We sell teaching and laboratory equipment from a catalogue to technical colleges, research labs and small workshops. They ask for a bench-mounted six-axis collaborative arm, supplied with a two-finger gripper, for handling small parts beside people.

1. Volume: 200 a year.
2. Payload: 5 kg at the tool face, gripper included.
3. Reach: at least 800 mm from the shoulder axis to the last wrist axis.
4. Every joint turns at least 270° either way from mid-travel, at 200°/s or more.
5. It returns to a taught point within ±0.1 mm.
6. Complete with gripper and mounting, it weighs no more than 35 kg. It bolts to a bench top with M8 screws, inside a 360 mm circle.
7. The tool face follows ISO 9409-1-50-4-M6, so that customers can fit their own tools. Beside it they need an eight-pin M8 outlet with 24 V at 0.8 A, two inputs, two outputs and RS-485.
8. The gripper holds flat-sided and round parts up to 2.5 kg, opens to at least 80 mm, and makes a full stroke within 1.2 s. Customers have no compressed air.
9. Our existing cabinet feeds the arm through one M23 hybrid connector: 48 V, 200 W on average, 12 A continuous, 42 A for one second, CAN and earth.
10. If power fails, neither the arm nor the part may fall. The arm stops on contact with a person; ISO 10218-1 and ISO/TS 15066 apply.
11. It is used in dry rooms. A technician can exchange a joint with hand tools.
12. We machine, print, cut sheet and assemble in house. Foundries, forges, moulders, extruders, spring makers, board assemblers and drive suppliers are within reach.

# The design

**What hangs on the shoulder**

The worst standing case is the arm held level. Five kilograms at 0.8 m is 39 N·m on the shoulder before the arm's own weight counts, so the weight of the outer joints matters more than anything else. I lay out 408 mm from shoulder to elbow, 376 mm to the first wrist axis and 105 mm on to the last: 889 mm. With my estimated masses, the shoulder then carries about 107 N·m and the elbow about 51 N·m.

The payload may also sit at the fingertips, pointing outward. That adds 188 mm of lever, or 5 × 9.81 × 0.188 = 9 N·m, which makes 116 and 60 N·m. At the wrist the full load at the finger pads has a lever of √(105² + 273²) = 293 mm. That is 14 N·m, or about 16 with the last joint's weight.

One joint size throughout would be simplest to make. But a shoulder-sized joint weighs about 4.7 kg and a wrist-sized one about 1.5 kg. Three large ones at the wrist would add 9.6 kg at some 0.82 m, or 77 N·m, and overload the shoulder. I use three sizes: Ø116 for base and shoulder, Ø92 for the elbow and Ø74 for the wrist.

**One joint, drawn three times**

Each joint is a T: a barrel with motor and gear, and a side branch to the next part. A planetary gearbox with 5 arcminutes of backlash would let the tool wander 1.2 mm at 800 mm, so it fails the ±0.1 mm target. Strain wave gears have almost no backlash and leave a hole through the middle. I take size 25 at 120:1, size 20 at 100:1 and size 17 at 100:1.

| Joint | Asked, standing | Lasting | Peak | Speed |
|---|---|---|---|---|
| Base, shoulder | none at the base, whose axis is upright; 116 N·m at the shoulder | 140 | 217 | 223°/s |
| Elbow | 60 N·m | 64 | 107 | 223°/s |
| Wrist 1, 2 | 16 N·m | 24 | 54 | 237°/s |
| Wrist 3 | load's offset from its axis | 16 | 37 | 237°/s |

The elbow has the thinnest margin, 6% on estimated masses, so it stays open until the parts beyond it are weighed. If they are too heavy, they must be lightened or the housing must grow, as a larger gear does not fit it.

Frameless motors sit behind the gears. At 223°/s the shoulder motor turns at 37.2 × 120 = 4,460 rpm. Spring-applied brakes on the motor shafts hold 1.8 × 120 = 216 N·m at the shoulder, 120 at the elbow and 25 at the wrist, without counting friction. A crossed roller bearing on each output takes the tilting moment. In the large joint the screws between cup and bearing hold about 196 N·m by friction, less than the 217 N·m peak, so every face in the gear's torque path also gets two dowels. One encoder ring turns with the motor and an absolute one with the output, so the angle within a turn is known without homing.

The drive is built as a cartridge and slides into the housing from the cap end. Housings are A356 sand castings: the blended T would waste a large block if milled, and a few hundred of each size do not justify die-casting tools. Seal seat, lip, bearing seat and motor bore are machined in one cut, so they share an axis. Caps are moulded in PC-ABS with 2 mm walls and 1° of draft. Output flanges and gear spacers are turned from 7075. Stator supports and end shields are 6061.

**Joining the pieces without flanges**

An outward bolted flange would stand well proud of the barrels and catch sleeves. Instead a spigot enters a ring, and radial screws hold it. At the shoulder, 217 N·m on a 50 mm radius is 4,340 N, shared by sixteen M4: 270 N each. A grub screw between two of them fixes the angle. Between the last two wrist joints I want only a 0.8 mm seam, so there the branch reaches over a hub, held by eight countersunk M3. A rubber band closes the shoulder seam. Every coupling can be undone from outside with hex keys.

The links are 6061 tube, turned with a ring at each end: Ø80 × 5 mm wall for the upper arm, Ø60 × 4 mm for the forearm. Stress is low: 217,000 / 20,800 = 10 MPa in the plain upper tube and about three times that at its cable hole, against a fatigue strength of some 95 MPa. Stiffness decides. Under 5 kg the upper tube adds about 0.11 mm of sag at the wrist and the forearm 0.06 mm. The forearm's section used in the upper arm would triple its share. A cast quarter bend between elbow and forearm sets the forearm 130 mm aside, so that it can fold back beside the upper arm until the wrist nears the shoulder.

The foot stands on a turned plate, Ø320 × 28, with sixteen counterbored holes for M8 bench bolts. Four M8 on a 96 mm square hold the foot. At 217 N·m each of the two loaded bolts sees 217 / (2 × 0.096) = 1,130 N.

**Two fingers from one screw**

With no air, the gripper is electric. Jaws on a straight rail would give 80 mm, but they cannot close round a cylinder. I choose linkage fingers: a ball screw drives a yoke, two push links turn the rockers, and couplers carry the motion to the fingertips. A 55 mm parallelogram keeps the pads upright in a pinch. Its upper pin sits on a sprung stop lever. When a part bears on the inner links, or only high on the pads, the lever leaves its stop and the fingertip curls round, by up to 22°.

The yoke travels 35 mm for 95 mm of opening. At 38 mm/s that takes 0.93 s. The motor's lasting 400 N at that speed is 15 W, within its 20 W. The leverage changes by more than half over the stroke, so the board limits the current by the opening and a jaw never exceeds 60 N, for the sake of hands. Nearly shut, that takes about 200 N at the yoke. A 2.5 kg part accelerated at 5 m/s², with a friction of 0.4, needs 2.5 × 14.8 / 0.8 = 46 N. A brake on the motor keeps the grip without power.

The shells are milled from 6061 and the flat links laser cut and reamed, which needs only jigs at 200 a year. The yoke and stop levers, with thin walls round their holes, are 7075.

**Wires that turn with the joints**

Power and CAN run from board to board through hollow shafts with bores of 15, 10 and 8 mm. Slip rings would wear and take length. I grip the wires at both ends of each shaft and let the straight length twist. In the large joints 158.5 mm takes a full turn, or 2,270° a metre, against about 2,550 that I allow. The smaller joints come within 7 to 8% of their limits, so a life test must show whether software has to stop them short of a full turn. The power wires get thinner toward the tool, each size behind its own fuse.

The last wrist joint's power wires carry only 0.6 A at 48 V, which the tool board turns into the outlet's 24 V, 1 A. The gripper's drive can take up to 1.5 A, so it has its own 4.8 mm cable outside, from the shoulder's board, with free loops of 440 mm at the elbow and 720 mm under the wrist. Near the ends of wrist travel it bends far more tightly than such a cable likes. Before release the loop must be lengthened or led another way, until it keeps the cable's least bending radius over the travel asked. The cable unplugs at the gripper, but at the arm it is spliced to its feed.

**Building it**

The output bearing is pinned to the gear spacer, the cup screwed on and the rigid ring meshed in view. The wave generator goes in last, turned by hand, before the stator is there to cog. Each joint runs alone on the bench. Then the arm grows from the foot: each link slides over the tail of wire before its screws go in, caps close the joints, the gripper follows, and its cable is plugged in and tied last. To exchange a joint, its cap and usually a neighbour's come off, the wires are disconnected and the screws of both its couplings are taken out.

**Against the brief**

- Volume, 200 a year: the chosen processes suit it, but the hours for 1,200 joints a year have still to be added up.
- Payload, 5 kg: met on standing torque with the load at the tool face, with my estimated masses; the elbow is closest, at about 51 of 64 N·m. With the load at the fingertips it needs about 60, which only weighing can confirm.
- Reach: met, 889 mm.
- Travel and speed: met for the joints themselves, at least 270° either way, or 360° if the wires' life test allows it, and at least 223°/s; not shown for the wrist with the gripper's cable on, whose loop must change. Bench and arm limit some poses. There are no hard stops, so software must count the turns and keep the count without power.
- Repeatability: to be tested; I expect about ±0.05 mm.
- Mass and footprint: met, with 31 of 35 kg, estimated from a similar arm, and Ø320 of 360.
- Tool face and outlet: met, with four M6 on Ø50, and 24 V at 1 A.
- Gripper: met for opening (95 mm), stroke time and part mass in a pinch; the hold on round parts is to be tested.
- Supply: met for the connector and 12 A. Its contacts are rated for 28 A, so the 42 A for one second is to be tested, and so is the 200 W average. Base and shoulder together can deliver 2 × 217 × 3.89 = 1.7 kW at peak, so the controller must share out the 2 kW.
- Power failure: to be tested. Brakes should close in about 20 ms; from rest, even free fall would be 2 mm in that time. The jaws hold the heaviest part up to 60 × 0.8 / 2.5 − 9.8 = 9.4 m/s². How hard the brakes stop a moving arm must be worked out; if harder, their torque or the pads must change.
- Contact, and conformity with both standards: missed, as the gripper can't be released by hand; the rest is to be tested. Contact is sensed from motor current and the two encoders, without torque sensors. Fingers can always reach the jaws, and the force given for hands is 140 N. Close to the palm, 25.5 mm below their pivots, the 55 mm inner links can press a hand 55 / 25.5 = 2.2 times as hard as the pads do, so pads at 140 N would make about 300 N there. The gripper's board therefore keeps the pads to 60 N at every opening: that makes at most 129 N between the links, and is still over the 46 N that the heaviest part needs. With the power off, the brakes would also hold a trapped hand: the gripper needs a release that works by hand and can't be knocked open, and so do the joints, unless tests show that a person can push them back over their brakes. In the gripper a hex key could turn the ball screw over its brake, but the motor covers the screw's upper end and the finger spring lies across the way to its lower one. How to reach it has still to be worked out.
- Dry rooms: met. Most of the screw rings lie open, so I claim no IP rating.
- Service: met with hand tools. The base joint's wires end at the inlet socket. Soldered there, they would need a soldering iron, so the socket has crimp contacts, which a technician can push out and in with a hand tool.

The model below has no hand release. The gripper must have one before the design is released, and so must the joints if those tests fail.

design.py (build123d, millimetres) builds the pieces and their assembly, and ends with product, the parts list, where each made piece names the folder of its shop programs. Its other words: bodies: what moves as one, the first standing still; joins: how the copies of a body hold; joints: a tree, each at 0 in the pose drawn; stops: copies that meet at the end of a range; loops: pins that close a linkage; couples: gears, screws, belts and cables; springs: their two ends; order: each copy with the way it comes from, and how far; show: about six seconds of the product at work; stands: false if it is held, hung or bolted down; mounted: what a wall, door or bench holds; yearly: how many are made in a year; spec: the ratings, loads, sizes and flows of such a product; drives: what moves each axis; tools: tool points with their payload; harnesses: wires and cables with their ends, holds and runs, cut to length; tolerances: datums, sizes and fits that matter, by piece. Part 1 of 3:

FILE: design.py
"""Six-axis collaborative arm, 5 kg payload, with a two-finger gripper."""

import math
from dataclasses import dataclass, replace
from functools import cache
from typing import NamedTuple

from build123d import *


# ---------------------------------------------------------------- fits and standard sizes
SLIP, PRESS, SEAT, BOND = 0.04, 0.03, 0.01, 0.06  # on the diameter: pilots, press fits, k5 bearing seats, gaps for retaining compound
SPIGOT_PLAY, BAND_STRETCH, SNUG = 0.1, 2.4, 0.02  # on the diameter; SNUG: a bearing ring that slides in by hand
DOWEL_PLAY, CLOCK_PLAY = 0.03, 0.1  # on the diameter: the free end of a dowel, and of one that only clocks a piece in its seat
DOWEL_POSITION = 0.02  # tolerance zone of dowel holes
LEAD, EDGE, RUN = 0.5, 0.3, 0.5  # lead-in chamfer, broken edge, running gap
PITCH = {2: 0.4, 2.5: 0.45, 3: 0.5, 4: 0.7, 5: 0.8, 6: 1, 8: 1.25}
CLEAR = {2: 2.2, 2.5: 2.7, 3: 3.2, 4: 4.3, 5: 5.3, 6: 6.4, 8: 9}
COUNTERBORE = {3: 6, 4: 7.5, 5: 9, 8: 15}
CAP_HEAD = {2: (3.8, 1.5), 2.5: (4.5, 2), 3: (5.5, 2.5), 4: (7, 3), 5: (8.5, 4), 6: (10, 5), 8: (13, 6)}  # ISO 4762: head, key
BUTTON_HEAD = {3: (5.7, 1.65, 2), 4: (7.6, 2.2, 2.5)}  # ISO 7380: head, height, key
SUNK_HEAD = {3: (6.72, 2), 6: (13.44, 4)}  # ISO 10642: head, key

# ---------------------------------------------------------------- joint modules
BRANCH_STEP = 3  # a branch is this much slimmer than its barrel
CAP_WALL, CAP_DRAFT, CAP_BEAD = 2, 1, 4
SEAM = 0.8  # the running gap between J5's barrel and J6's branch
HUB_L, HUB_SCREW, HUB_SCREW_Z, HUB_ROW = 9, (3, 10), 5, (4, 15)  # J5's hub in that branch; its screws, their distance from the barrel, count and degrees in a row
FLUTE_ANGLES = (45, 135, 225, 315)
CAP_SEAT, GASKET_T, GASKET_GAP = 4.5, 1, 0.8  # the screws' seats over the rim; the gasket, free and squeezed
TONGUE_W, TONGUE_L = 4.5, 1.8
SEAL_W, PILOT_L, SHIELD_T, SHIELD_HUB, WINDING_ROOM = 4, 5, 6, 3.5, 4.5
RIM_H, CUP_WALL, CUP_RELIEF, TUBE_SEAL_W, STATOR_LEDGE = 2, 0.4, 0.8, 3, 0.8
WAVE_ROOM, WAVE_FREE, WAVE_W = 1.5, 2.4, 2  # the rotor's wave spring: fitted and free height, width of its strip
CUP_PILOT, DOWEL_GRIP = 2, 4.5  # how far sleeve and dowels stand in the cup, and dowels in the gear spacer
SMALL_SCREW, BOARD_T, BRAKE_EAR, FLAT = 2.5, 1.6, 2, 0.7
ENCODER_H, ENCODER_FLOOR, ENCODER_HUB, SET_SCREW, SET_ANGLE = 6, 3.5, 4, (2, 3), 150
CARRIER_T, CARRIER_WALL, CARRIER_LIP = 2.5, 1.5, 0.8  # the encoder bearing's carrier
READER_SOCKET, READER_MOUTH = (10, 4.5, 3), 5.5  # JST SH, 8 pins, and how far its mouth lies inside the circle of the posts
GROMMET_EYE, GROMMET_LIP, BOOT_HEAD = 6, 1.5, 3  # the grommets' holes and lips, and the head of the output flange's rubber bush
LINER = (0.5, 5, 0.8)  # the liner's wall, the length that is tight, and its collar
FLANGE_BOLTS, HUB_FILLET, GROOVE_FILLET = 12, 3, 0.8
POST_START, EAR_START, SHIELD_START = 60, 0, {"Large": 50, "Elbow": 30, "Wrist": 30}  # first of three, in degrees from the branch


@dataclass(frozen=True)
class Module:
    """One size of joint. z runs from the housing's output face to the cap; the side branch points along +x."""

    size: str
    build: str
    d: float
    length: float
    branch_z: float
    branch_x: float
    blend: float
    rim_z: float
    slant: float
    crown: tuple  # of the cap: how far it steps up, radius of the shoulder round it
    bore: float
    cap_screw: tuple  # diameter, length
    gap: float  # width of the bright coupling ring
    ring_d: float
    spigot_d: float
    spigot_bore: float
    ring_screw: tuple  # diameter, length, count
    lip: tuple  # from z, to z
    seal: tuple  # bore, outside
    roller: tuple  # crossed roller bearing: bore, outside, width
    circles: tuple  # bolt circles of inner ring, outer ring and rigid ring
    bolt: tuple  # diameter, places on the outer and the rigid ring
    bolt_lengths: tuple  # lip, rigid ring
    rigid_seat: float  # what the rigid ring's screws clamp of the stator support
    flange_bolt: tuple  # diameter, length
    web: float  # how far the output flange's web reaches into the spigot
    cup_bolt: tuple  # the gear maker's pattern: diameter, length, count, circle, circle of the dowels
    dowel_lengths: tuple  # through the roller bearing, through the rigid ring, centring sleeve
    gear: tuple  # catalogue size, ratio
    cup: tuple  # pitch diameter, length up to the teeth
    boss: tuple  # of the cup: diameter, thickness
    rigid: tuple  # rigid ring: outside, width
    motor: tuple  # stator outside, rotor outside, rotor bore, stack
    support_d: float
    front: tuple  # bearing number, bore, outside, width
    rear: tuple
    wave: tuple  # the rear bearing's spring: thickness, N as fitted
    tube_seal: tuple  # between hollow shaft and rotor: bore, outside
    steady: tuple  # bearing at the hollow shaft's far end, on the output encoder's hub
    brake: tuple  # outside, height, N m
    post_r: float
    board_post: float
    rating: tuple  # lasting N m (no more than the gear's limit for the mean of a cycle), peak N m, degrees a second
    grams: tuple  # roller bearing, gear, motor, brake: estimated from units of these sizes
    collar: float = 0  # how far a branch without a spigot reaches on, over the hub of the joint before

    branch_d = property(lambda m: m.d - BRANCH_STEP)
    spigot_l = property(lambda m: m.gap - RUN)
    cap_screw_r = property(lambda m: round((m.d + m.bore) / 4, 1))
    cup_z = property(lambda m: m.lip[1] + m.roller[2])
    rigid_z = property(lambda m: m.cup_z + m.cup[1])
    support_z = property(lambda m: m.rigid_z + m.rigid[1])
    floor = property(lambda m: m.front[3] + RIM_H)
    support_l = property(lambda m: m.floor + m.motor[3] + 2 * WINDING_ROOM)
    stack_z = property(lambda m: m.support_z + m.floor + WINDING_ROOM)
    shield_z = property(lambda m: m.support_z + m.support_l)
    brake_z = property(lambda m: m.shield_z + SHIELD_T)
    encoder_z = property(lambda m: m.brake_z + m.brake[1] + 1)
    ear_r = property(lambda m: m.brake[0] / 2 + 4.5)
    reader_post = property(lambda m: m.brake[1] + 7)
    reader_z = property(lambda m: m.brake_z + BRAKE_EAR + m.reader_post)
    carrier_z = property(lambda m: m.reader_z + BOARD_T)
    steady_z = property(lambda m: m.encoder_z + ENCODER_H + ENCODER_HUB + RUN)
    board_z = property(lambda m: m.brake_z + m.board_post)
    cam_seat = property(lambda m: m.front[1] - 1)
    brake_seat = property(lambda m: m.rear[1] - 0.5)
    encoder_seat = property(lambda m: m.rear[1] - 2)
    tube_d = property(lambda m: m.tube_seal[0])
    tube_seat = property(lambda m: m.tube_d - 0.5)
    tube_l = property(lambda m: m.steady_z + m.steady[3])


# Screws of class 12.9 at their least preload and a friction of 0.15 hold, in N m, without the two dowels that each face has:
#              cup   flange   rigid ring   lip (tightened to 145 MPa under the heads)   each pair of dowels adds, at least
#   Large      196    333        370        305                                          128
#   Elbow      111    157        182        162                                           57
#   Wrist       66     73        113         93                                           45
LARGE = Module(
    size="Large", build="Large", d=116, length=176, branch_z=73, branch_x=82, blend=10, rim_z=126, slant=17, crown=(4, 10), bore=105, cap_screw=(3, 12),
    gap=11, ring_d=108, spigot_d=100, spigot_bore=86, ring_screw=(4, 10, 16),
    lip=(12, 22), seal=(60, 68), roller=(20, 95, 15), circles=(48, 83, 75), bolt=(4, 16), bolt_lengths=(30, 25), rigid_seat=4.8,
    flange_bolt=(5, 35), web=5, cup_bolt=(6, 12, 8, 30, 34), dowel_lengths=(24, 20, 10),
    gear=(25, 120), cup=(63.5, 24), boss=(40, 3), rigid=(85, 10), motor=(88, 44, 30, 20), support_d=98,
    front=(6806, 30, 42, 7), rear=(6805, 25, 37, 7), wave=(0.5, 43), tube_seal=(17, 23), steady=(6704, 20, 27, 4), brake=(56, 18, 1.8), post_r=46, board_post=40,
    rating=(140, 217, 223), grams=(680, 420, 780, 280))
MEDIUM = Module(
    size="Elbow", build="Elbow", d=92, length=150, branch_z=64, branch_x=52, blend=5, rim_z=102, slant=20, crown=(1.2, 4), bore=82, cap_screw=(2.5, 10),
    gap=10, ring_d=86, spigot_d=78, spigot_bore=66, ring_screw=(4, 10, 12),
    lip=(4, 10), seal=(45, 52), roller=(16, 80, 12), circles=(37, 67, 62), bolt=(3, 16), bolt_lengths=(20, 20), rigid_seat=5.8,
    flange_bolt=(4, 20), web=4, cup_bolt=(5, 10, 8, 24, 27), dowel_lengths=(20, 16, 6),
    gear=(20, 100), cup=(50.8, 21.5), boss=(32, 3), rigid=(70, 7.5), motor=(70, 42, 22, 14), support_d=79,
    front=(6805, 25, 37, 7), rear=(6804, 20, 32, 7), wave=(0.4, 36), tube_seal=(12, 18), steady=(6702, 15, 21, 4), brake=(50, 18, 1.2), post_r=36, board_post=40,
    rating=(64, 107, 223), grams=(400, 280, 380, 230))
SMALL = Module(
    size="Wrist", build="Wrist", d=74, length=130, branch_z=56, branch_x=42, blend=4, rim_z=85, slant=18, crown=(1.2, 4), bore=65, cap_screw=(2, 10),
    gap=7, ring_d=68, spigot_d=62, spigot_bore=52, ring_screw=(3, 8, 16),
    lip=(3, 9), seal=(35, 42), roller=(12, 63, 12), circles=(29, 54, 54), bolt=(3, 12), bolt_lengths=(20, 20), rigid_seat=8,
    flange_bolt=(3, 20), web=2.5, cup_bolt=(5, 10, 6, 19, 21.5), dowel_lengths=(20, 16, 7),
    gear=(17, 100), cup=(43.2, 20), boss=(27.2, 3), rigid=(60, 6.5), motor=(50, 30, 17, 10), support_d=62,
    front=(6804, 20, 32, 7), rear=(6802, 15, 24, 5), wave=(0.25, 24), tube_seal=(10, 14), steady=(6701, 12, 18, 4), brake=(34, 11, 0.25), post_r=27.5, board_post=30,
    rating=(24, 54, 237), grams=(240, 150, 140, 65))
SHORT_BY = 14  # the last joint has a short-cup gear with low screw heads, and shares all else with the other wrist joints
SHORT = replace(
    SMALL, build="Short wrist", length=SMALL.length - SHORT_BY, branch_z=SMALL.branch_z - SHORT_BY, rim_z=SMALL.rim_z - SHORT_BY,
    cup=(SMALL.cup[0], SMALL.cup[1] - SHORT_BY), boss=(SMALL.boss[0], 2), rating=(16, 37, 237), collar=SMALL.gap - SEAM)
MODULES = (LARGE, LARGE, MEDIUM, SMALL, SMALL, SHORT)

BOARD_R = {"Large": 50, "Elbow": 40, "Wrist": 32}  # drive boards
BOARD_NAMES = {"Large": "Arm drive board", "Elbow": "Elbow drive board", "Wrist": "Wrist drive board"}
GROMMET_BORES, FEED_GROMMET = (3.5, 3.5, 3.5, 3, 2.5, 2.5, 2), 2  # for the bus's seven lengths, base to tool, and for the gripper's feed
FLUTE_NOTCH = 6  # radius of the notches that clear the cap's flutes
NOTCH_W, NOTCH_DEPTH, NOTCH_ANGLES = 16, 7, (90, 270)  # wire notches: motor, brake and encoder
KEYHOLE_IN, KEYHOLE_W, KEYHOLE_ANGLES = 4, 4.5, {"Large": (0, -21), "Elbow": (0,), "Wrist": (0,)}  # grommets in the edge: bus, gripper's feed
# Sockets as x, y and the angle that the mouth faces: power and CAN to the branch and to the hollow shaft, motor, brake, encoder, gripper
DRIVE_SOCKETS = {kind: {"J1": (r - 16, 3.5, 0), "J3": (r - 14, -4.5, 0), "J2": (-r / 2, 0, 0), "J4": (-r / 2, -8, 0),
                        "J5": (0, r - 16, 90), "J6": (-7, 16 - r, 270), "J7": (3, 13 - r, 270)} for kind, r in BOARD_R.items()}
DRIVE_SOCKETS["Large"].update(J1=(26, 4, 0), J3=(29, -5, 0), J2=(-25, 2, 0), J4=(-22, -6.5, 0), J5=(0, 30, 90), J8=(25, -16.5, 0))
DRIVE_SOCKETS["Elbow"].update(J1=(20, 3.5, 0))
DRIVE_SOCKETS["Wrist"].update(J4=(-17, -10, 0))
SINK_Y, SINK_T, SINK_SPAN, SINK_LEG, SINK_DECK, SINK_BOLTS, SINK_CLAMP = 19, 12, 67, 9.5, 4.5, 76, 19  # the large board's heat bridge
GAP_PAD_T, GAP_PAD_FITTED = 1, 0.8
TOOL_SOCKETS = {"J1": (-5, -18, 90), "J2": (0, 10, 90)}  # bus, tool socket
GRIP_SOCKETS = {"J1": (6.5, 14.4, 0), "J2": (-2, 1, 90)}  # supply and RS-485, motor

# ---------------------------------------------------------------- base and links
PLATE_D, PLATE_T = 320, 28
PLATE_BOLTS, PLATE_TAPS = (272, 16, 11.25), ((232, 8, 0), (196, 8, 22.5))  # circle, count, first angle
FOOT_W, FOOT_H, FOOT_CORNER, FOOT_EAVES, FOOT_LUG = 118, 56, 158, 39, 10
FOOT_BOLTS, FOOT_SCALLOP, FOOT_DOWELS = 96, 9, 104
POWER_PORT = (-20, 28)  # across and up, on the foot's left side
PORT_FLANGE, PORT_SCREWS, PORT_BODY = (30, 3), 23, (20, 16)  # the socket: square and thickness, screw spacing, diameter and length behind
FOOT_LEDGE, LEDGE_CIRCLE, EARTH_ANGLE = (62, 8), 74, 290  # bore and height; the earth screw on it
UPPER_ARM, UPPER_D, UPPER_FLARE = 408, 80, 16
UPPER_BORE, FORE_BORE = 70, 52
FOREARM, FORE_D, FORE_FLARE = 376, 60, 18
BEND, BEND_R, BEND_D = 56, 47, 80  # the bend: axis to face, centre-line radius, outside
BAND_W, BAND_T = 12.5, 1.5
UPPER_L = UPPER_ARM - LARGE.branch_x - MEDIUM.branch_x
FORE_L = FOREARM - BEND - SMALL.branch_x
ARM_PORT, ENTRY_D, ENTRY_RISE, ENTRY_TAIL = (42, 100), 8, 3.5, 18  # the gripper cable's grommet: along the upper arm and round it, its hole, height and length of its tail
TOOL_L, TOOL_BODY = 36, 28
TOOL_SPIGOT, TOOL_RECESS, TOOL_CIRCLE = 63, 31.5, 50  # ISO 9409-1-50-4-M6
TOOL_LEDGE, TOOL_WELL, TOOL_BOARD_D, TOOL_BOARD_CIRCLE, TOOL_PORT = 13, 25, 50, 43, 5.5
TOOL_RELIEF_D, TOOL_RELIEF, TOOL_LAND = 47, 1, 8  # under the tool board's copper: the board rests on its bare rim and on a land at each screw
SCALLOP_D, SCALLOP_CIRCLE, SCALLOP_DEPTH = 7.94, 76, 2.5  # a ball cut in the tool flange's edge under each coupling screw
POSE = (28, 32.5, -109.5, 14, 92, -126)  # J1 to J6, degrees

# ---------------------------------------------------------------- gripper: x across the fingers, y up to the tool face, z to the front
BRACKET_D, BRACKET_T, LEG_L = 68, 6, 15
WING, WAIST, HALF_T, BULGE_W, BULGE_T, BULGE_BEVEL = 50, 33, 14, 26, 27, 4
LEG_X = WING - BRACKET_T
PALM_Y, PALM_W, PALM_T, PALM_SCREW = -131, 40, 3.04, (10, 9)  # the palm plate; x and z of its screws
SHELL_OUTLINE = ((LEG_X - 0.1, -BRACKET_T, 0), (LEG_X - 0.1, -LEG_L - 0.1, 2.5), (WING, -LEG_L - 0.1, 0), (WING, -38, 8), (WAIST, -55, 8),
                 (WAIST, -82, 8), (49, -96, 6), (23.5, PALM_Y, 6))  # x, y, corner radius
BULGE_OUTLINE = ((BULGE_W, -BRACKET_T, 0), (BULGE_W, -91, 10), (10, -105, 10))
ROOM_T, DEEP_T, LEADS_T, DEEP_W, DEEP_END = 11, 20.6, 23.2, 21, -87  # pockets in the shells
SHELL_SCREWS = ((34.5, -11.5, 3), (34.5, -46, 4))  # x, y, thread
LEG_SCREW = (-10.5, 7)  # y, z
SIDE_SCREW = (-33, 7)  # y, z
SHELL_DOWELS, BRIDGE_DOWEL, SMALL_DOWEL = ((28, -12), (0, -127.6)), 8, (3, 8)  # places; off the middle; diameter and length
LAMP, DIMPLE, GRIP_PORT = (0, -20), (0, -61), (-39.5, -32)
INNER_PIVOT, PIVOT_STEP, FINGER_L, CRANK = Vector(18, -108.5), Vector(12, 4), 55, Vector(41, 5.5)
HANG = Vector(0, -FINGER_L)
KNUCKLE, STRUT_PIN, TOE = INNER_PIVOT + CRANK, INNER_PIVOT + PIVOT_STEP, INNER_PIVOT + HANG
HEEL = TOE + PIVOT_STEP
YOKE_PIN = Vector(16, -74)
PUSH_KNEE = Vector(47.5, -87.5)
LINK_R, LINK_T, PUSH_T, STRUT_T, SIDE_PLAY, FORK_PLAY = 5.5, 3.04, 7.94, 6.35, 0.3, 0.46  # link plates are stock sheet
STRUT_W, STRUT_EYE = 6, 4.5
LEVER_W, LEVER_HUB, LEVER_TAIL, CURL = 12, 6, 14.5, 22  # the stop lever, and the degrees by which it lets a fingertip curl
TAIL_R = 1  # the corners of the lever's tail
SPRING_ARM, SPRING_SEAT, SPRING = 9.5, 3, (0.8, 7, 14, 37)  # wire, outside, active coils, free length
SPRING_BOW = 4.5  # headroom in the guide: the spring arches as the levers turn
PIN_D, BUSH_D, BUSH_L, THIN_BUSH_L, YOKE_BUSH_L = 6, 8, 6, 3, 8
ROCKER_Z = HALF_T + SIDE_PLAY
INNER_Z = ROCKER_Z + 3.3
TIP_W, TIP_T, PAD_T, PAD_GAP = 20, 6, 2, 20
TOE_IN = 0.3  # each pad leans in by this at its tip, and lies parallel once the load has taken up the pins' play
TIP_FROM, TIP_TO, TANG_T, TANG_TO, TIP_SCREWS = -7, -41.5, 4.5, -31, (-15, -25)  # from the carrier's inner pin
STROKE, JAW_FORCE, YOKE_FORCE = 95, 60, (400, 750)  # the most N at a jaw; what motor and screw give, lasting and peak
MOTOR_D, MOTOR_L, MOTOR_BOLT = 36, 22, (7.3, 8.3)
BRIDGE, BRIDGE_Y, BRIDGE_BOLTS = (33, 22, 8), (-29, -102), 25  # sizes; outer faces; screw spacing
THRUST_BEARING = (706, 6, 17, 6)  # angular contact: number, bore, outside, width
THRUST_SHIM = 0.2
YOKE_T, YOKE_W, NUT_SEAT = 10, 18, 1  # the nut's seat is sunk, so that the pads press on each other before the nut can reach the lower bearing
NUT_THREAD, NUT_NOSE, NUT_D, NUT_L = 14, 9, 16, 8.5  # the ball nut
GRIP_BOARD, GRIP_BOARD_Y, GRIP_BOARD_HOLES = (38, 72), -49, ((15, -42), (15, -81))
GRIP_LAND = 5  # the gripper's board rests on a land at each screw, clear of its copper

# ---------------------------------------------------------------- the gripper's cable
CABLE_D, TIE_W, TIE_T = 4.8, 2.5, 1
UPPER_TIES, FORE_TIES = ((85, 100, 0), (230, 120, 35)), ((50, 245, -32), (175, 255, 25))  # along the link, angle of the cable round it, its slant
LOOP_TIE = (250, 45, -158)  # under the forearm's end it turns the wrist's loop back, clear of the fingers
TIE_HEADS = {"Upper arm": 120, "Forearm": -25}  # degrees round the link from the cable
FORE_WRAP = ((205, 295), (235, 335), (262, 5), (282, 35), (272, 60))  # along the forearm and round it, before the loop's tie
ELBOW_LOOP = ((105, -155, 480), (55, -145, 515), (0, -140, 545), (-40, -170, 570), (-45, -230, 570), (-10, -275, 555))
WRIST_LOOP = ((-10, -445, 420), (-40, -395, 380), (-65, -385, 315), (-90, -425, 260), (-100, -495, 240), (-85, -560, 270), (-50, -605, 315), (-10, -640, 360), (35, -665, 380), (70, -680, 365))
PLUG_TURN = 15  # degrees, from upright
MID_TRAVEL = (0, 0, -70, 0, -20, -20)


# ---------------------------------------------------------------- modelling aids
class Holes(NamedTuple):
    """Like holes. Each mouth's z points out of the piece."""

    mouths: list
    d: float
    depth: float
    kind: str = "drilled"  # or tapped, reamed
    through: bool = False
    head: tuple = ()  # counterbore: diameter, depth
    sink: float = 0  # countersink diameter
    fine: float = 0  # pitch, if not coarse

    pitch = property(lambda h: h.fine or PITCH[h.d])
    drill_d = property(lambda h: round(h.d - (h.pitch if h.kind == "tapped" else 0.2 if h.kind == "reamed" else 0) + 0.001, 2 if h.d <= 3 and h.kind != "reamed" else 1))
    drill_depth = property(lambda h: h.depth + (0 if h.through or h.kind == "drilled" else 2 * h.pitch if h.kind == "tapped" else 1))


def polar(r, angle, z=0):
    return Vector(r * math.cos(math.radians(angle)), r * math.sin(math.radians(angle)), z)


FLIP = Rot(180, 0, 0)


def bolt_circle(d, count, z, start=0, below=False):
    """Mouths on a circle, on a face that looks up, or down."""
    return [Pos(polar(d / 2, start + k * 360 / count, z)) * (FLIP if below else Pos()) for k in range(count)]


def pinned_circle(d, count, z, start=0, below=False):
    """Mouths for screws, and for two dowels among them. These are not opposite, so the parts go together one way only."""
    mouths, pinned = bolt_circle(d, count, z, start, below), (0, count // 2 - 1)
    return [p for k, p in enumerate(mouths) if k not in pinned], [mouths[k] for k in pinned]


def round_about(d, count, z, start=0):
    """Mouths round a cylinder."""
    return [Rot(0, 0, start + k * 360 / count) * Pos(d / 2, 0, z) * Rot(0, 90, 0) for k in range(count)]


def either_side(x, y, z):
    return [Pos(x, y, z), Pos(-x, y, z)]


def outline(*corners, plane=Plane.XY):
    """A sketch through (x, y) corners; a third number rounds the corner, or chamfers it if negative."""
    points = [c[:2] for c in corners]
    clockwise = sum((b[0] - a[0]) * (b[1] + a[1]) for a, b in zip(points, points[1:] + points[:1])) > 0
    with BuildSketch(plane) as sketch:
        Polygon(*(points[::-1] if clockwise else points), align=None)
        for x, y, size in (c for c in corners if len(c) > 2 and c[2]):
            corner = sketch.vertices().sort_by_distance((x, y, 0))[0]
            fillet(corner, size) if size > 0 else chamfer(corner, -size)
    return sketch.sketch


def both_sides(half, plane=Plane.XY):
    """An outline that is symmetric about the y axis."""
    return outline(*half, *((-c[0], *c[1:]) for c in reversed(half)), plane=plane)


def turned(*corners):
    """Half the section of a round piece, through (diameter, z) corners."""
    return outline(*((c[0] / 2, *c[1:]) for c in corners), plane=Plane.XZ)


def ring_section(bore, outside, z0, z1):
    return turned((bore, z0), (outside, z0), (outside, z1), (bore, z1))


def bar(points, radius):
    """A flat link through the points, with round ends."""
    with BuildSketch() as sketch:
        for a, b in zip(points, points[1:]):
            with Locations((a + b) / 2):
                SlotCenterToCenter((b - a).length, 2 * radius, rotation=math.degrees(math.atan2(b.Y - a.Y, b.X - a.X)))
    return sketch.sketch


def flatted(d, z=0):
    """A round section with one driving flat."""
    with BuildSketch(Plane.XY.offset(z)) as sketch:
        Circle(d / 2)
        with Locations((d - FLAT, 0)):
            Rectangle(d, d, mode=Mode.SUBTRACT)
    return sketch.sketch


def drill(*sets):
    """Cuts holes into the piece being built. Threads are plain; blind holes end in the drill's point."""
    for h in sets:
        mouth = [(h.head[0], 1), (h.head[0], -h.head[1]), (h.d, -h.head[1])] if h.head else [(h.sink, 1), (h.sink, 0), (h.d, (h.d - h.sink) / 2)] if h.sink else [(h.d, 1)]
        pilot = [(h.drill_d, -h.depth), (h.drill_d, -h.drill_depth)] if h.drill_depth > h.depth else []
        tip = -h.depth if h.through else -h.drill_depth - 0.3 * h.drill_d
        with BuildPart() as tool:
            revolve(turned((0, 1), *mouth, (h.d, -h.depth), *pilot, (0, tip)))
        add([m * tool.part for m in h.mouths], mode=Mode.SUBTRACT)


UP = (Align.CENTER, Align.CENTER, Align.MIN)


# ---------------------------------------------------------------- the coupling between modules: a spigot in a ring, with radial screws
def coupling_mouths(m, d, at=Pos()):
    """The screws' places; at is the spigot's shoulder, with z along the spigot."""
    return [at * p for p in round_about(d, m.ring_screw[2], m.spigot_l / 2, 180 / m.ring_screw[2])]


def locating_mouth(m, d, at=Pos()):
    """One grub screw between two of the others clocks the coupling"""
    return [at * p for p in round_about(d, 1, m.spigot_l / 2, 180)]


def spigot_holes(m, at=Pos()):
    wall = (m.spigot_d - m.spigot_bore) / 2 + LEAD
    return [Holes(coupling_mouths(m, m.spigot_d, at), m.ring_screw[0], wall, "tapped", True), Holes(locating_mouth(m, m.spigot_d, at), 3, wall, "tapped", True)]


def ring_holes(m, at=Pos()):
    wall = (m.ring_d - m.spigot_d) / 2 + LEAD
    return [Holes(coupling_mouths(m, m.ring_d, at), CLEAR[m.ring_screw[0]], wall, through=True), Holes(locating_mouth(m, m.ring_d, at), 3.1, wall, through=True)]


def spigot_corners(m, z=0):
    """From the shoulder, over the spigot's end, to its bore."""
    return (m.spigot_d - SPIGOT_PLAY, z), (m.spigot_d - SPIGOT_PLAY, z + m.spigot_l, -LEAD), (m.spigot_bore, z + m.spigot_l)


def spigot(m):
    with BuildPart() as p:
        revolve(turned((m.spigot_bore, 0), *spigot_corners(m)))
    return p.part


def hub_mouths(d, at=Pos()):
    """J6's branch closes over J5's hub. Two rows of sunk screws hold it where the branch is shortest, and a grub screw clocks it; at is J5's output face"""
    count, apart = HUB_ROW
    rows = [p for k in range(count) for p in round_about(d, 2, -HUB_SCREW_Z, apart * (k - (count - 1) / 2))]
    return [at * p for p in rows], [at * p for p in round_about(d, 1, -HUB_SCREW_Z, 90)]


def collar_holes(m):
    (screws, grub), wall = hub_mouths(m.d, branch_face(m) * Pos(0, 0, m.gap)), (m.d - m.ring_d) / 2 + LEAD
    return [Holes(screws, CLEAR[HUB_SCREW[0]], wall, through=True, sink=SUNK_HEAD[HUB_SCREW[0]][0]), Holes(grub, 3.1, wall, through=True)]


# ---------------------------------------------------------------- joint pieces
def branch_face(m):
    return Location(Plane((m.branch_x, 0, m.branch_z), x_dir=(0, 0, 1), z_dir=(1, 0, 0)))


def rim_plane(m, lift=0):
    return Plane(Pos(0, 0, m.rim_z + lift) * Rot(0, -m.slant, 0))


def cap_screw_places(m, lift=0):
    """Where the four cap screws cross the slanted rim."""
    spots = [polar(m.cap_screw_r, a) for a in FLUTE_ANGLES]
    return [Pos(s.X, s.Y, m.rim_z + lift + s.X * math.tan(math.radians(m.slant))) for s in spots]


@cache
def housing_skin(m, stock=0):
    """Barrel and branch, blended; a branch with a collar widens to the barrel that it meets. Stock lengthens the three ends."""
    with BuildPart() as p:
        with Locations((0, 0, -stock)):
            Cylinder(m.d / 2, m.length, align=UP, rotation=(0, 0, 180))
        with Locations(branch_face(m) * Pos(0, 0, -m.branch_x)):
            if m.collar:
                reach = m.branch_x + m.collar
                Cone(m.branch_d / 2, (m.d + BRANCH_STEP * stock / reach) / 2, reach + stock, align=UP)
            else:
                Cylinder(m.branch_d / 2, m.branch_x + stock, align=UP)
        fillet(p.edges().filter_by(GeomType.BSPLINE), m.blend)
        split(bisect_by=rim_plane(m, stock), keep=Keep.BOTTOM)
    return p.part


def branch_room(m, past=1):
    """The cored way through the branch, widening toward the barrel"""
    wide = m.spigot_bore + 8
    with BuildPart() as p:
        revolve(turned((0, -m.branch_x), (wide, -m.branch_x), (wide, -14), (m.spigot_bore, -4), (m.spigot_bore, m.spigot_l + past), (0, m.spigot_l + past)))
    return branch_face(m) * p.part


def hub_socket(m):
    """The hub stops on its floor"""
    with BuildPart() as p:
        revolve(turned((0, m.gap - HUB_L), (m.ring_d, m.gap - HUB_L), (m.ring_d, m.collar - EDGE), (m.ring_d + 2 * (EDGE + 1), m.collar + 1), (0, m.collar + 1)))
    return p.part


def lip_places(m, z, below=True):
    return pinned_circle(m.circles[1], m.bolt[1], z, 0, below)


def rigid_places(m, z, below=True):
    return pinned_circle(m.circles[2], m.bolt[1], z, 180 / m.bolt[1], below)


def flange_places(m, z, below=True):
    return bolt_circle(m.circles[0], FLANGE_BOLTS, z, 180 / FLANGE_BOLTS, below)


def cup_places(m, z, below=False):
    """The cup's screws, and the two dowels that pass through cup, inner ring and output flange."""
    count, circle, dowel_circle = m.cup_bolt[2:]
    return bolt_circle(circle, count, z, 180 / count, below), bolt_circle(dowel_circle, 2, z, 0, below)


def branch_holes(m):
    return collar_holes(m) if m.collar else spigot_holes(m, branch_face(m))


def housing_holes(m):
    d, cap_d, thick, (screws, dowels) = m.bolt[0], m.cap_screw[0], m.lip[1] - m.lip[0], lip_places(m, m.lip[0])
    return [Holes(screws, CLEAR[d], thick, through=True, head=(COUNTERBORE[d], d + 0.2)), Holes(dowels, d + CLOCK_PLAY, thick, "reamed", True),
            Holes(cap_screw_places(m), cap_d, 2 * cap_d + 3, "tapped", head=(cap_d + 0.2, 0.7)), *branch_holes(m)]


def housing_bores(m):
    """Seal seat, lip, bearing seat and the bore round the motor: one cut"""
    seat, seal_z = m.roller[1] + SNUG, m.lip[1] - SEAL_W - 1 - LEAD
    return (m.seal[1], seal_z), (m.seal[1], m.lip[1]), (seat, m.lip[1]), (seat, m.rigid_z - 2), (m.bore, m.rigid_z - 2 + (m.bore - seat) / 2)


@cache
def make_housing(m):
    with BuildPart() as p:
        add(housing_skin(m))
        if m.collar:
            add(branch_face(m) * hub_socket(m), mode=Mode.SUBTRACT)
        else:
            add(branch_face(m) * spigot(m))
        recess, mouth, bores = m.ring_d + 2 * RUN, m.seal[1] + 2 * LEAD, housing_bores(m)
        revolve(turned((0, 0), (mouth, 0), (mouth, m.lip[0]), (m.seal[1], m.lip[0] + LEAD), *bores[1:], (m.bore, m.length), (0, m.length)), mode=Mode.SUBTRACT)
        Cylinder(recess / 2, m.lip[0], align=UP, mode=Mode.SUBTRACT)
        add(branch_room(m), mode=Mode.SUBTRACT)
        drill(*housing_holes(m))
    return p.part


@cache
def make_gasket(m):
    """Lies on the slanted rim, and closes round the cap's screws"""
    stretch = 1 / math.cos(math.radians(m.slant))
    with BuildPart() as p:
        with BuildSketch():
            Ellipse(m.d / 2 * stretch - EDGE, m.d / 2)
            Ellipse(m.bore / 2 * stretch, m.bore / 2, mode=Mode.SUBTRACT)
            with Locations(*((s.position.X * stretch, s.position.Y) for s in cap_screw_places(m))):
                Circle(m.cap_screw[0] / 2, mode=Mode.SUBTRACT)
        extrude(amount=GASKET_T)
    return p.part


def flute_r(m, wall=0):
    return CAP_HEAD[m.cap_screw[0]][0] / 2 + 0.25 + wall * 0.8


@cache
def cap_body(m, wall=0):
    """The cap's outside, or with a wall its inside; both reach on below the rim."""
    low = m.rim_z - m.d / 2
    across = lambda z: m.d - 1.4 - 2 * wall - 2 * (z - m.rim_z) * math.tan(math.radians(CAP_DRAFT))
    rise, shoulder = m.crown
    top, crown = m.length - rise - wall, round(0.72 * m.d) - wall * (rise > CAP_WALL)
    with BuildPart() as p:
        revolve(turned((0, low), (across(low), low), (across(top), top, shoulder - wall), (crown, top), (crown - 4, top + rise), (0, top + rise)))
        if not wall:
            with BuildPart():
                revolve(turned((0, low), (across(low) + 2, low), (across(top) + 2, top), (0, top)))
                split(bisect_by=rim_plane(m, CAP_BEAD), keep=Keep.BOTTOM)
        for place, angle in zip(cap_screw_places(m, -6 if wall else CAP_SEAT), FLUTE_ANGLES):
            with BuildSketch(Plane(place * Rot(0, 0, angle) * Pos(5, 0, 0))):
                SlotCenterToCenter(10, 2 * flute_r(m, wall))
            extrude(amount=m.length - place.position.Z + 1, taper=-0.6, mode=Mode.SUBTRACT)
    return p.part


def cap_holes(m):
    return [Holes(cap_screw_places(m, CAP_SEAT), CLEAR[m.cap_screw[0]] + 0.2, CAP_SEAT + 1, through=True)]


def cap_rim(m):
    return rim_plane(m).offset(GASKET_GAP)


@cache
def cap_tongues(m):
    """Each flute goes on into the housing's bore: they centre the cap and keep it from sliding down the rim"""
    with BuildPart() as p:
        with BuildSketch():
            with PolarLocations(m.cap_screw_r, 4, FLUTE_ANGLES[0]):
                Circle(flute_r(m, CAP_WALL))
                Rectangle(m.d / 4, TONGUE_W, mode=Mode.INTERSECT)
            Circle(m.bore / 2 - 0.15, mode=Mode.INTERSECT)
            Circle(m.support_d / 2 + 0.2, mode=Mode.SUBTRACT)
        extrude(amount=m.length)
        split(bisect_by=cap_rim(m).offset(LEAD), keep=Keep.BOTTOM)
        split(bisect_by=rim_plane(m, -TONGUE_L), keep=Keep.TOP)
    return p.part


@cache
def make_cap(m):
    with BuildPart() as p:
        add(cap_body(m))
        split(bisect_by=cap_rim(m), keep=Keep.TOP)
        add(cap_body(m, CAP_WALL), mode=Mode.SUBTRACT)
        add(cap_tongues(m))
        drill(*cap_holes(m))
    return p.part


def web_d(m):
    return m.spigot_bore - 4 * RUN


def output_flange_holes(m, covered=False):
    thick, wall = m.web + m.lip[1], (m.ring_d - m.spigot_bore) / 2 + LEAD
    radial = [Holes(row, HUB_SCREW[0], wall, "tapped", True) for row in hub_mouths(m.ring_d)] if covered else ring_holes(m, Pos(0, 0, -m.gap))
    return [Holes(flange_places(m, -m.web), CLEAR[m.flange_bolt[0]], thick, through=True),
            Holes(cup_places(m, -m.web, True)[1], m.bolt[0] + DOWEL_PLAY, thick, "reamed", True), *radial]


@cache
def make_output_flange(m, covered=False):
    """The bright ring, or the hub that J6's collar covers. Its web blends into a neck, which runs in the lip seal, is piloted in the roller bearing and grips the hollow shaft"""
    bore, outside, end = (m.spigot_bore, m.ring_d - SPIGOT_PLAY, -HUB_L) if covered else (m.spigot_d, m.ring_d, -m.gap)
    floor = [(bore, -m.web)] if covered else [(web_d(m), -m.web), (web_d(m), 0, GROOVE_FILLET), (bore, 0, GROOVE_FILLET)]
    back, face, pilot, grip, mouth = min(m.lip[0] - RUN, 6), m.lip[1], m.roller[0] - SLIP, m.tube_d - SEAT - PRESS, m.tube_d + 0.2
    with BuildPart() as p:
        revolve(turned((bore, end, -EDGE), (outside, end, -EDGE), (outside, back, -EDGE), (m.seal[0], back, HUB_FILLET), (m.seal[0], face, -LEAD), (pilot, face),
                       (pilot, face + PILOT_L, -EDGE), (mouth, face + PILOT_L, -EDGE), (mouth, face + LEAD), (grip, face), (grip, 0), (m.tube_d - 2, 0), (m.tube_d - 2, -m.web, -EDGE), *floor))
        drill(*output_flange_holes(m, covered))
    return p.part


@cache
def make_hollow_shaft(m):
    """Guards the wires from the rotor, and turns the output encoder ring, which stops on its shoulder"""
    d, seat, shoulder = m.tube_d - SEAT, m.tube_seat - SLIP, m.encoder_z + ENCODER_FLOOR + RUN
    with BuildPart() as p:
        revolve(turned((m.tube_d - 2, 0), (d, 0, -EDGE), (d, shoulder), (seat, shoulder), (seat, m.tube_l), (m.tube_d - 2, m.tube_l, -EDGE)))
    return p.part


def rigid_dowel_reach(m):
    """How far a dowel stands out on each side of the rigid ring."""
    return (m.dowel_lengths[1] - m.rigid[1]) / 2


def gear_spacer_holes(m):
    """For the lip's screws and dowels from below, and the rigid ring's from above; in the short spacer they run through."""
    d, length, holes = m.bolt[0], m.cup[1], []
    faces = ((lip_places(m, 0), m.bolt_lengths[0] - (m.cup_z - m.lip[0] - d - 0.2), DOWEL_GRIP),
             (rigid_places(m, length, False), m.bolt_lengths[1] - m.rigid[1] - m.rigid_seat, rigid_dowel_reach(m)))
    for (screws, dowels), engaged, pinned in faces:
        thin = engaged + 1.5 > length
        holes += [Holes(screws, d, length if thin else engaged + 1.5, "tapped", thin), Holes(dowels, d - PRESS, length if thin else pinned, "reamed", thin)]
    return holes


@cache
def make_gear_spacer(m):
    """Ties the rigid ring to the roller bearing's outer ring; a chamfer clears the inner ring"""
    bore, outside, length = round(m.cup[0] + 2), m.roller[1] - SLIP, m.cup[1]
    with BuildPart() as p:
        revolve(turned((bore, 0, -1), (outside, 0, -EDGE), (outside, length + RIM_H, -EDGE), (m.rigid[0], length + RIM_H, -EDGE), (m.rigid[0], length), (bore, length)))
        drill(*gear_spacer_holes(m))
    return p.part


def shield_circle(m):
    return (m.support_d + m.motor[0]) / 2


def stator_support_holes(m):
    """The rigid ring's screws are sunk in the floor under the stator; round the wrist's small stator, in the wall."""
    d, top = m.bolt[0], m.support_l if m.circles[2] > m.motor[0] else m.floor
    return [Holes(rigid_places(m, top, False)[0], CLEAR[d], top, through=True, head=(COUNTERBORE[d], top - m.rigid_seat)),
            Holes(rigid_places(m, 0)[1], d + SNUG, rigid_dowel_reach(m) + EDGE, "reamed"),
            Holes(bolt_circle(shield_circle(m), 3, m.support_l, SHIELD_START[m.size]), SMALL_SCREW, 5, "tapped")]


@cache
def make_stator_support(m):
    """Piloted on the rigid ring and relieved over the cup's rim. Its collar goes in with thermal paste, and gives the motor's heat to the housing"""
    collar, stator, shoulder, seat, relief = m.bore - SPIGOT_PLAY, m.motor[0], m.floor + WINDING_ROOM, m.front[2] + SNUG, round(m.cup[0] + 3)
    ledge = stator - 2 * STATOR_LEDGE
    with BuildPart() as p:
        revolve(turned((m.front[2] - 3, CUP_RELIEF), (relief, CUP_RELIEF), (relief, 0), (m.rigid[0], 0), (m.rigid[0], -RIM_H, -EDGE), (collar, -RIM_H, -LEAD),
                       (collar, m.floor, -EDGE), (m.support_d, m.floor), (m.support_d, m.support_l, -EDGE), (stator + BOND, m.support_l, -EDGE), (stator + BOND, shoulder),
                       (ledge, shoulder), (ledge, m.floor), (seat, m.floor, -LEAD), (seat, RIM_H), (m.front[2] - 3, RIM_H)))
        drill(*stator_support_holes(m))
    return p.part


def shaft_steps(m):
    """From the support's front face: cam end, rotor shoulder, rear bearing, brake seat, encoder seat, end."""
    rear = m.support_l - SHIELD_HUB
    return -m.rigid[1], m.floor + WINDING_ROOM, rear, rear + m.rear[3] + 0.5, m.encoder_z - m.support_z, m.encoder_z - m.support_z + ENCODER_FLOOR


@cache
def make_rotor_shaft(m, stock=0):
    """Hollow, with flats for the wave generator and the brake disc; stock is left on the bearing seats for grinding"""
    nose, rotor, rear, brake, encoder, end = shaft_steps(m)
    front_d, rear_d, bore, collar = m.front[1] + SEAT + stock, m.rear[1] + SEAT + stock, m.tube_d + 1, m.front[1] + 3
    cam, seat, abut = m.cam_seat - SLIP, m.motor[2] - BOND, m.rear[1] + 1.6
    with BuildPart() as p:
        revolve(turned((m.tube_seal[1], nose, -EDGE), (cam, nose, -EDGE), (cam, 0), (front_d, LEAD), (front_d, m.floor), (collar, m.floor), (collar, rotor), (seat, rotor),
                       (seat, rear - 0.8), (abut, rear), (rear_d, rear), (rear_d, brake - 0.5), (m.brake_seat - SLIP, brake), (m.brake_seat - SLIP, encoder), (m.encoder_seat - SLIP, encoder),
                       (m.encoder_seat - SLIP, end, -EDGE), (bore, end), (bore, nose + TUBE_SEAL_W), (m.tube_seal[1], nose + TUBE_SEAL_W)))
        for d, z0, z1 in ((m.cam_seat, nose, 0), (m.brake_seat, brake, end)):
            with Locations((d - FLAT - SLIP / 2, 0, z0)):
                Box(d, d, z1 - z0, align=UP, mode=Mode.SUBTRACT)
    return p.part


def sink_screw_places(z):
    return either_side(SINK_BOLTS / 2, SINK_Y, z)


def end_shield_holes(m):
    return [Holes(bolt_circle(shield_circle(m), 3, SHIELD_T, SHIELD_START[m.size]), CLEAR[SMALL_SCREW], SHIELD_T, through=True),
            Holes(bolt_circle(2 * m.post_r, 3, SHIELD_T, POST_START) + bolt_circle(2 * m.ear_r, 3, SHIELD_T, EAR_START), SMALL_SCREW, SHIELD_T, "tapped", True),
            *[Holes(sink_screw_places(SHIELD_T), 3, SHIELD_T, "tapped", True)] * (m is LARGE)]


def lead_r(m):
    """Radius at which the motor's leads leave the winding."""
    return min(m.motor[0] / 2 - 4, 35)


@cache
def make_end_shield(m):
    """Closes the motor and carries brake and boards; the rear bearing slides in it against a wave spring"""
    pilot, seat, hub = m.motor[0], m.rear[2] + SNUG, m.rear[2] + 5
    shoulder = m.rear[3] + WAVE_ROOM - SHIELD_HUB
    with BuildPart() as p:
        revolve(turned((seat, -SHIELD_HUB, -LEAD), (hub, -SHIELD_HUB, -EDGE), (hub, -1), (pilot, -1, -EDGE), (pilot, 0), (m.support_d, 0, -EDGE), (m.support_d, SHIELD_T, -EDGE),
                       (m.rear[2] - 4, SHIELD_T), (m.rear[2] - 4, shoulder), (seat, shoulder)))
        with BuildSketch():  # notches for the bus wires and the motor's leads
            for angle, inner in ((0, m.ear_r + 3.5), (90, lead_r(m) - 3)):
                with Locations(Rot(0, 0, angle) * Pos(inner + 15, 0)):
                    RectangleRounded(30, 14, 3.5)
        extrude(amount=SHIELD_T, both=True, mode=Mode.SUBTRACT)
        drill(*(h._replace(depth=SHIELD_T + 1) for h in end_shield_holes(m)))
    return p.part


def bearing_carrier_holes(m):
    return [Holes(bolt_circle(2 * m.ear_r, 3, CARRIER_T, EAR_START), CLEAR[SMALL_SCREW] + 0.2, CARRIER_T, through=True)]


@cache
def make_bearing_carrier(m):
    """Lies on the encoder reader's bare back. It finds its place from the hollow shaft before its screws are tightened, so that no offset is forced on the bearing"""
    seat, boss, rim, floor = m.steady[2] - SEAT, m.steady[2] + 2 * CARRIER_WALL, 2 * m.ear_r + 5, m.tube_l - m.carrier_z
    with BuildPart() as p:
        revolve(turned((seat, 0, -LEAD), (rim, 0, -EDGE), (rim, CARRIER_T), (boss, CARRIER_T), (boss, floor + CARRIER_LIP, -EDGE),
                       (m.steady[2] - 1.5, floor + CARRIER_LIP), (m.steady[2] - 1.5, floor), (seat, floor)))
        with BuildSketch():  # notch for the reader's socket
            with Locations((0, READER_MOUTH + READER_SOCKET[1] + RUN - m.ear_r)):
                RectangleRounded(READER_SOCKET[0] + 4, m.ear_r, 2.5, align=(Align.CENTER, Align.MAX))
        extrude(amount=CARRIER_T, mode=Mode.SUBTRACT)
        drill(*bearing_carrier_holes(m))
    return p.part


SINK_H = LARGE.board_post - GAP_PAD_FITTED


def heat_bridge_holes():
    return [Holes([p * Rot(-90, 0, 0) for p in either_side(SINK_BOLTS / 2, SINK_H, SINK_T / 2)], CLEAR[3] + 0.2, SINK_H, through=True, head=(COUNTERBORE[3], SINK_H - SINK_CLAMP))]


@cache
def make_heat_bridge():
    """Stands on the end shield astride the encoder reader, and takes the heat of the transistors over it"""
    with BuildPart() as p:
        inner, outer = SINK_SPAN / 2, SINK_SPAN / 2 + SINK_LEG
        extrude(both_sides(((outer, SINK_H, 1), (outer, 0), (inner, 0), (inner, SINK_H - SINK_DECK, 3.5))), SINK_T)
        drill(*heat_bridge_holes())
    return p.part


@cache
def make_gap_pad():
    """Self-adhesive filled silicone, 3 W/m K; it insulates the board from the bridge"""
    with BuildPart() as p:
        with BuildSketch():
            RectangleRounded(SINK_SPAN + 2, SINK_T + 1, 1)
        extrude(amount=GAP_PAD_T)
    return p.part


def keyhole_places(m, z=0):
    """A slit grommet closes round the wires and is pushed in from the board's edge, along x."""
    return [Rot(0, 0, a) * Pos(BOARD_R[m.size] - KEYHOLE_IN, 0, z) for a in KEYHOLE_ANGLES[m.size]]

@cache
def make_drive_board(m):
    r = BOARD_R[m.size]
    with BuildPart() as p:
        with BuildSketch():
            Circle(r)
            Circle(GROMMET_EYE / 2, mode=Mode.SUBTRACT)
            with Locations(*keyhole_places(m)):
                Circle(GROMMET_EYE / 2, mode=Mode.SUBTRACT)
                Rectangle(2 * KEYHOLE_IN, KEYHOLE_W, align=(Align.MIN, Align.CENTER), mode=Mode.SUBTRACT)
            with PolarLocations(r + FLUTE_NOTCH / 2, 4, FLUTE_ANGLES[0]):
                Circle(FLUTE_NOTCH, mode=Mode.SUBTRACT)
            with Locations(*(Rot(0, 0, a) * Pos(r, 0) for a in NOTCH_ANGLES)):
                RectangleRounded(2 * NOTCH_DEPTH, NOTCH_W, 2, mode=Mode.SUBTRACT)
            with PolarLocations(m.post_r, 3, POST_START):
                Circle(CLEAR[SMALL_SCREW] / 2, mode=Mode.SUBTRACT)
        extrude(amount=BOARD_T)
    return p.part


# ---------------------------------------------------------------- base, links and tool flange
def foot_bolts(z):
    return bolt_circle(FOOT_BOLTS * math.sqrt(2), 4, z, 45)


def base_plate_holes():
    taps = [mouth for d, count, start in PLATE_TAPS for mouth in bolt_circle(d, count, PLATE_T, start)]
    bench = bolt_circle(*PLATE_BOLTS[:2], PLATE_T, PLATE_BOLTS[2])
    return [Holes(bench, CLEAR[8], PLATE_T, through=True, head=(COUNTERBORE[8], 9)), Holes(taps + foot_bolts(PLATE_T), 8, 18, "tapped"),
            Holes(bolt_circle(FOOT_DOWELS, 2, PLATE_T, 90), 6 - PRESS, 8, "reamed")]  # dowels


@cache
def make_base_plate():
    with BuildPart() as p:
        revolve(turned((0, 0), (PLATE_D, 0, -1), (PLATE_D, PLATE_T, -1), (0, PLATE_T)))
        drill(*base_plate_holes())
    return p.part


BASE_SOCKET = Pos(-FOOT_W / 2, *POWER_PORT) * Rot(0, -90, 0)
EARTH_SCREW = Pos(polar(LEDGE_CIRCLE / 2, EARTH_ANGLE, FOOT_LEDGE[1]))


def port_screw_places(z):
    return bolt_circle(PORT_SCREWS * math.sqrt(2), 4, z, 45)


def foot_holes():
    return [Holes(foot_bolts(FOOT_LUG), CLEAR[8], FOOT_LUG, through=True), Holes(bolt_circle(FOOT_DOWELS, 2, 0, 90, True), 6 + DOWEL_PLAY, 9, "reamed"),
            Holes([BASE_SOCKET], PORT_BODY[0] + 0.5, 29, through=True), Holes([BASE_SOCKET * p for p in port_screw_places(0)], 3, 6.5, "tapped"),
            Holes([EARTH_SCREW * Pos(0, 0, -FOOT_LEDGE[1]) * FLIP], 4, FOOT_LEDGE[1], "tapped", True),
            *spigot_holes(LARGE, Pos(0, 0, FOOT_H))]


def foot_blank():
    with BuildPart() as p:
        revolve(turned((LARGE.spigot_bore, FOOT_LEDGE[1]), FOOT_LEDGE, (FOOT_LEDGE[0], 0), (FOOT_CORNER, 0), (FOOT_CORNER, FOOT_EAVES), (LARGE.ring_d + 2, FOOT_H),
                       *spigot_corners(LARGE, FOOT_H)))
    return p.part


@cache
def make_foot():
    with BuildPart() as p:
        add(foot_blank())
        Box(FOOT_W, FOOT_W, 2 * FOOT_H, align=UP, mode=Mode.INTERSECT)
        with BuildSketch(Plane.XY.offset(FOOT_LUG)):  # a scallop over each bolt
            with GridLocations(FOOT_BOLTS + 2 * FOOT_SCALLOP, FOOT_BOLTS + 2 * FOOT_SCALLOP, 2, 2):
                RectangleRounded(4 * FOOT_SCALLOP, 4 * FOOT_SCALLOP, FOOT_SCALLOP)
        extrude(amount=FOOT_H, mode=Mode.SUBTRACT)
        drill(*foot_holes())
    return p.part


def link_section(length, d, bore, near, far, near_flare, far_flare):
    """A tube that flares into a coupling ring at each end."""
    def end(m, flare):
        return [(bore, m.gap), (m.spigot_d, m.gap), (m.spigot_d, 0, -EDGE), (m.ring_d, 0, -EDGE), (m.ring_d, m.gap + 2), (d, m.gap + 2 + flare, 12)]
    return turned(*end(near, near_flare), *((c[0], length - c[1], *c[2:]) for c in reversed(end(far, far_flare))))


CABLE_ENTRY = round_about(UPPER_D, 1, *ARM_PORT)[0] * Rot(0, 0, 90)


def upper_arm_holes():
    return [*ring_holes(LARGE), *ring_holes(MEDIUM, Pos(0, 0, UPPER_L) * FLIP), Holes([CABLE_ENTRY], ENTRY_D, 6, through=True)]


@cache
def make_upper_arm():
    with BuildPart() as p:
        revolve(link_section(UPPER_L, UPPER_D, UPPER_BORE, LARGE, MEDIUM, UPPER_FLARE, 8))
        drill(*upper_arm_holes())
    return p.part


def forearm_holes():
    return [*ring_holes(MEDIUM), *ring_holes(SMALL, Pos(0, 0, FORE_L) * FLIP)]


@cache
def make_forearm():
    with BuildPart() as p:
        revolve(link_section(FORE_L, FORE_D, FORE_BORE, MEDIUM, SMALL, FORE_FLARE, 8))
        drill(*forearm_holes())
    return p.part


BEND_END = Location(Plane((BEND, 0, -BEND), x_dir=(0, 0, -1), z_dir=(1, 0, 0)))


def bend_body(d, past=0):
    """A round quarter bend between the two faces, running past each of them."""
    straight = BEND - BEND_R
    with BuildPart() as p:
        with BuildSketch(Plane.XY.offset(-straight)):
            Circle(d / 2)
        revolve(axis=Axis((BEND_R, 0, -straight), (0, -1, 0)), revolution_arc=90)
        with Locations(Pos(0, 0, -straight), BEND_END * Pos(0, 0, -straight)):
            Cylinder(d / 2, straight + past, align=UP)
    return p.part


def bend_collar():
    with BuildPart() as p:
        revolve(turned((0, 0), (MEDIUM.ring_d, 0), (MEDIUM.ring_d, -3), (BEND_D, BEND_R - BEND), (0, BEND_R - BEND)))
    return p.part


def elbow_bend_holes():
    return [*spigot_holes(MEDIUM), *spigot_holes(MEDIUM, BEND_END)]


@cache
def make_elbow_bend():
    with BuildPart() as p:
        add(bend_body(BEND_D))
        for end in (Pos(), BEND_END):
            add([end * bend_collar(), end * spigot(MEDIUM)])
        add(bend_body(MEDIUM.spigot_bore), mode=Mode.SUBTRACT)
        drill(*elbow_bend_holes())
    return p.part


@cache
def make_seam_band():
    with BuildPart() as p:
        revolve(ring_section(LARGE.branch_d - BAND_STRETCH, LARGE.branch_d + 2 * BAND_T, 0, BAND_W))
    return p.part


TOOL_SOCKET = round_about(SMALL.d, 1, -TOOL_PORT, 90)[0]


def tool_flange_holes():
    return [Holes(bolt_circle(TOOL_CIRCLE, 4, -TOOL_L, 45, True), 6, 8, "tapped"), Holes(bolt_circle(TOOL_CIRCLE, 1, -TOOL_L, 90, True), 6, 6, "reamed"),
            Holes(bolt_circle(TOOL_BOARD_CIRCLE, 2, -TOOL_LEDGE), SMALL_SCREW, 5.5, "tapped"), Holes([TOOL_SOCKET], 8, 12, "tapped", True, fine=1), *spigot_holes(SMALL)]


def scallop_places():
    count = SMALL.ring_screw[2]
    return bolt_circle(SCALLOP_CIRCLE, count, SCALLOP_D / 2 - SCALLOP_DEPTH, 180 / count)


@cache
def make_tool_flange():
    room = SMALL.spigot_bore
    with BuildPart() as p:
        revolve(turned((0, 6 - TOOL_L), (TOOL_RECESS, 6 - TOOL_L), (TOOL_RECESS, -TOOL_L, -LEAD), (TOOL_SPIGOT, -TOOL_L, -LEAD), (TOOL_SPIGOT, -TOOL_BODY), (SMALL.d, -TOOL_BODY, -1),
                       (SMALL.d, 0, -LEAD), *spigot_corners(SMALL), (room, -TOOL_LEDGE), (38, -TOOL_LEDGE), (38, -TOOL_WELL), (0, -TOOL_WELL)))
        with BuildSketch(Plane.XY.offset(-TOOL_LEDGE)) as relief:
            Circle(TOOL_RELIEF_D / 2)
            Rectangle(room, TOOL_LAND, mode=Mode.SUBTRACT)
            fillet(relief.vertices(), 4.5)
        extrude(amount=-TOOL_RELIEF, mode=Mode.SUBTRACT)
        with Locations(*scallop_places()):
            Sphere(SCALLOP_D / 2, mode=Mode.SUBTRACT)
        drill(*tool_flange_holes())
    return p.part


@cache
def make_tool_board():
    with BuildPart() as p:
        with BuildSketch():
            Circle(TOOL_BOARD_D / 2)
            with PolarLocations(TOOL_BOARD_CIRCLE / 2, 2):
                Circle(CLEAR[SMALL_SCREW] / 2, mode=Mode.SUBTRACT)
        extrude(amount=BOARD_T)
    return p.part


# ---------------------------------------------------------------- gripper pieces
def leg_screw_places():
    """In the bracket's own frame, whose z is the tool axis."""
    return [Pos(side * WING, y, LEG_SCREW[0]) * Rot(0, 90 * side, 0) for side in (1, -1) for y in (LEG_SCREW[1], -LEG_SCREW[1])]


def bracket_holes():
    return [Holes(bolt_circle(TOOL_CIRCLE, 4, -BRACKET_T, 45, True), CLEAR[6], BRACKET_T, through=True, sink=SUNK_HEAD[6][0]),
            Holes(bolt_circle(TOOL_CIRCLE, 1, -BRACKET_T, 90, True), 6 - PRESS, BRACKET_T, "reamed", True),
            Holes(leg_screw_places(), CLEAR[3], BRACKET_T, through=True, sink=SUNK_HEAD[3][0])]


@cache
def make_gripper_bracket():
    with BuildPart() as p:
        with BuildSketch() as plan:
            Circle(BRACKET_D / 2)
            RectangleRounded(2 * WING, 2 * HALF_T, 1)
            fillet([v for v in plan.vertices() if abs(v.X) < BRACKET_D / 2 and abs(abs(v.Y) - HALF_T) < 0.01], 6)
        extrude(amount=-LEG_L)
        with Locations((0, 0, -LEG_L)):
            Box(2 * LEG_X, 2 * BRACKET_D, LEG_L - BRACKET_T, align=UP, mode=Mode.SUBTRACT)
        chamfer([e for e in p.edges().filter_by(Axis.Y).group_by(Axis.Z)[0] if abs(e.center().X) < LEG_X + 1], 1.6)
        revolve(turned((0, 0), (TOOL_RECESS - SPIGOT_PLAY, 0), (TOOL_RECESS - SPIGOT_PLAY, 3, -LEAD), (0, 3)))  # ISO 9409-1 pilot
        drill(*bracket_holes())
    return p.part


def bridge_places(spacing, z):
    middles = (BRIDGE_Y[0] - BRIDGE[2] / 2, BRIDGE_Y[1] + BRIDGE[2] / 2)
    return [p for y in middles for p in either_side(spacing / 2, y, z)]


def flank_places(x, y, z):
    return [Pos(side * x, y, z) * Rot(0, 90 * side, 0) for side in (1, -1)]


def shell_dowel_places(front):
    """Two dowels line the shells' bushes up with each other; in the rear shell two more hold the bridges against the screw's thrust."""
    places = [Pos(-x if front else x, y) for x, y in SHELL_DOWELS] + bridge_places(2 * BRIDGE_DOWEL, ROOM_T)[1:3] * (not front)
    return [p * FLIP for p in places]


DOWEL_SOCKET, LEVER_ROOM = SMALL_DOWEL[1] - DOWEL_GRIP + EDGE, LEVER_W / 2 + SIDE_PLAY
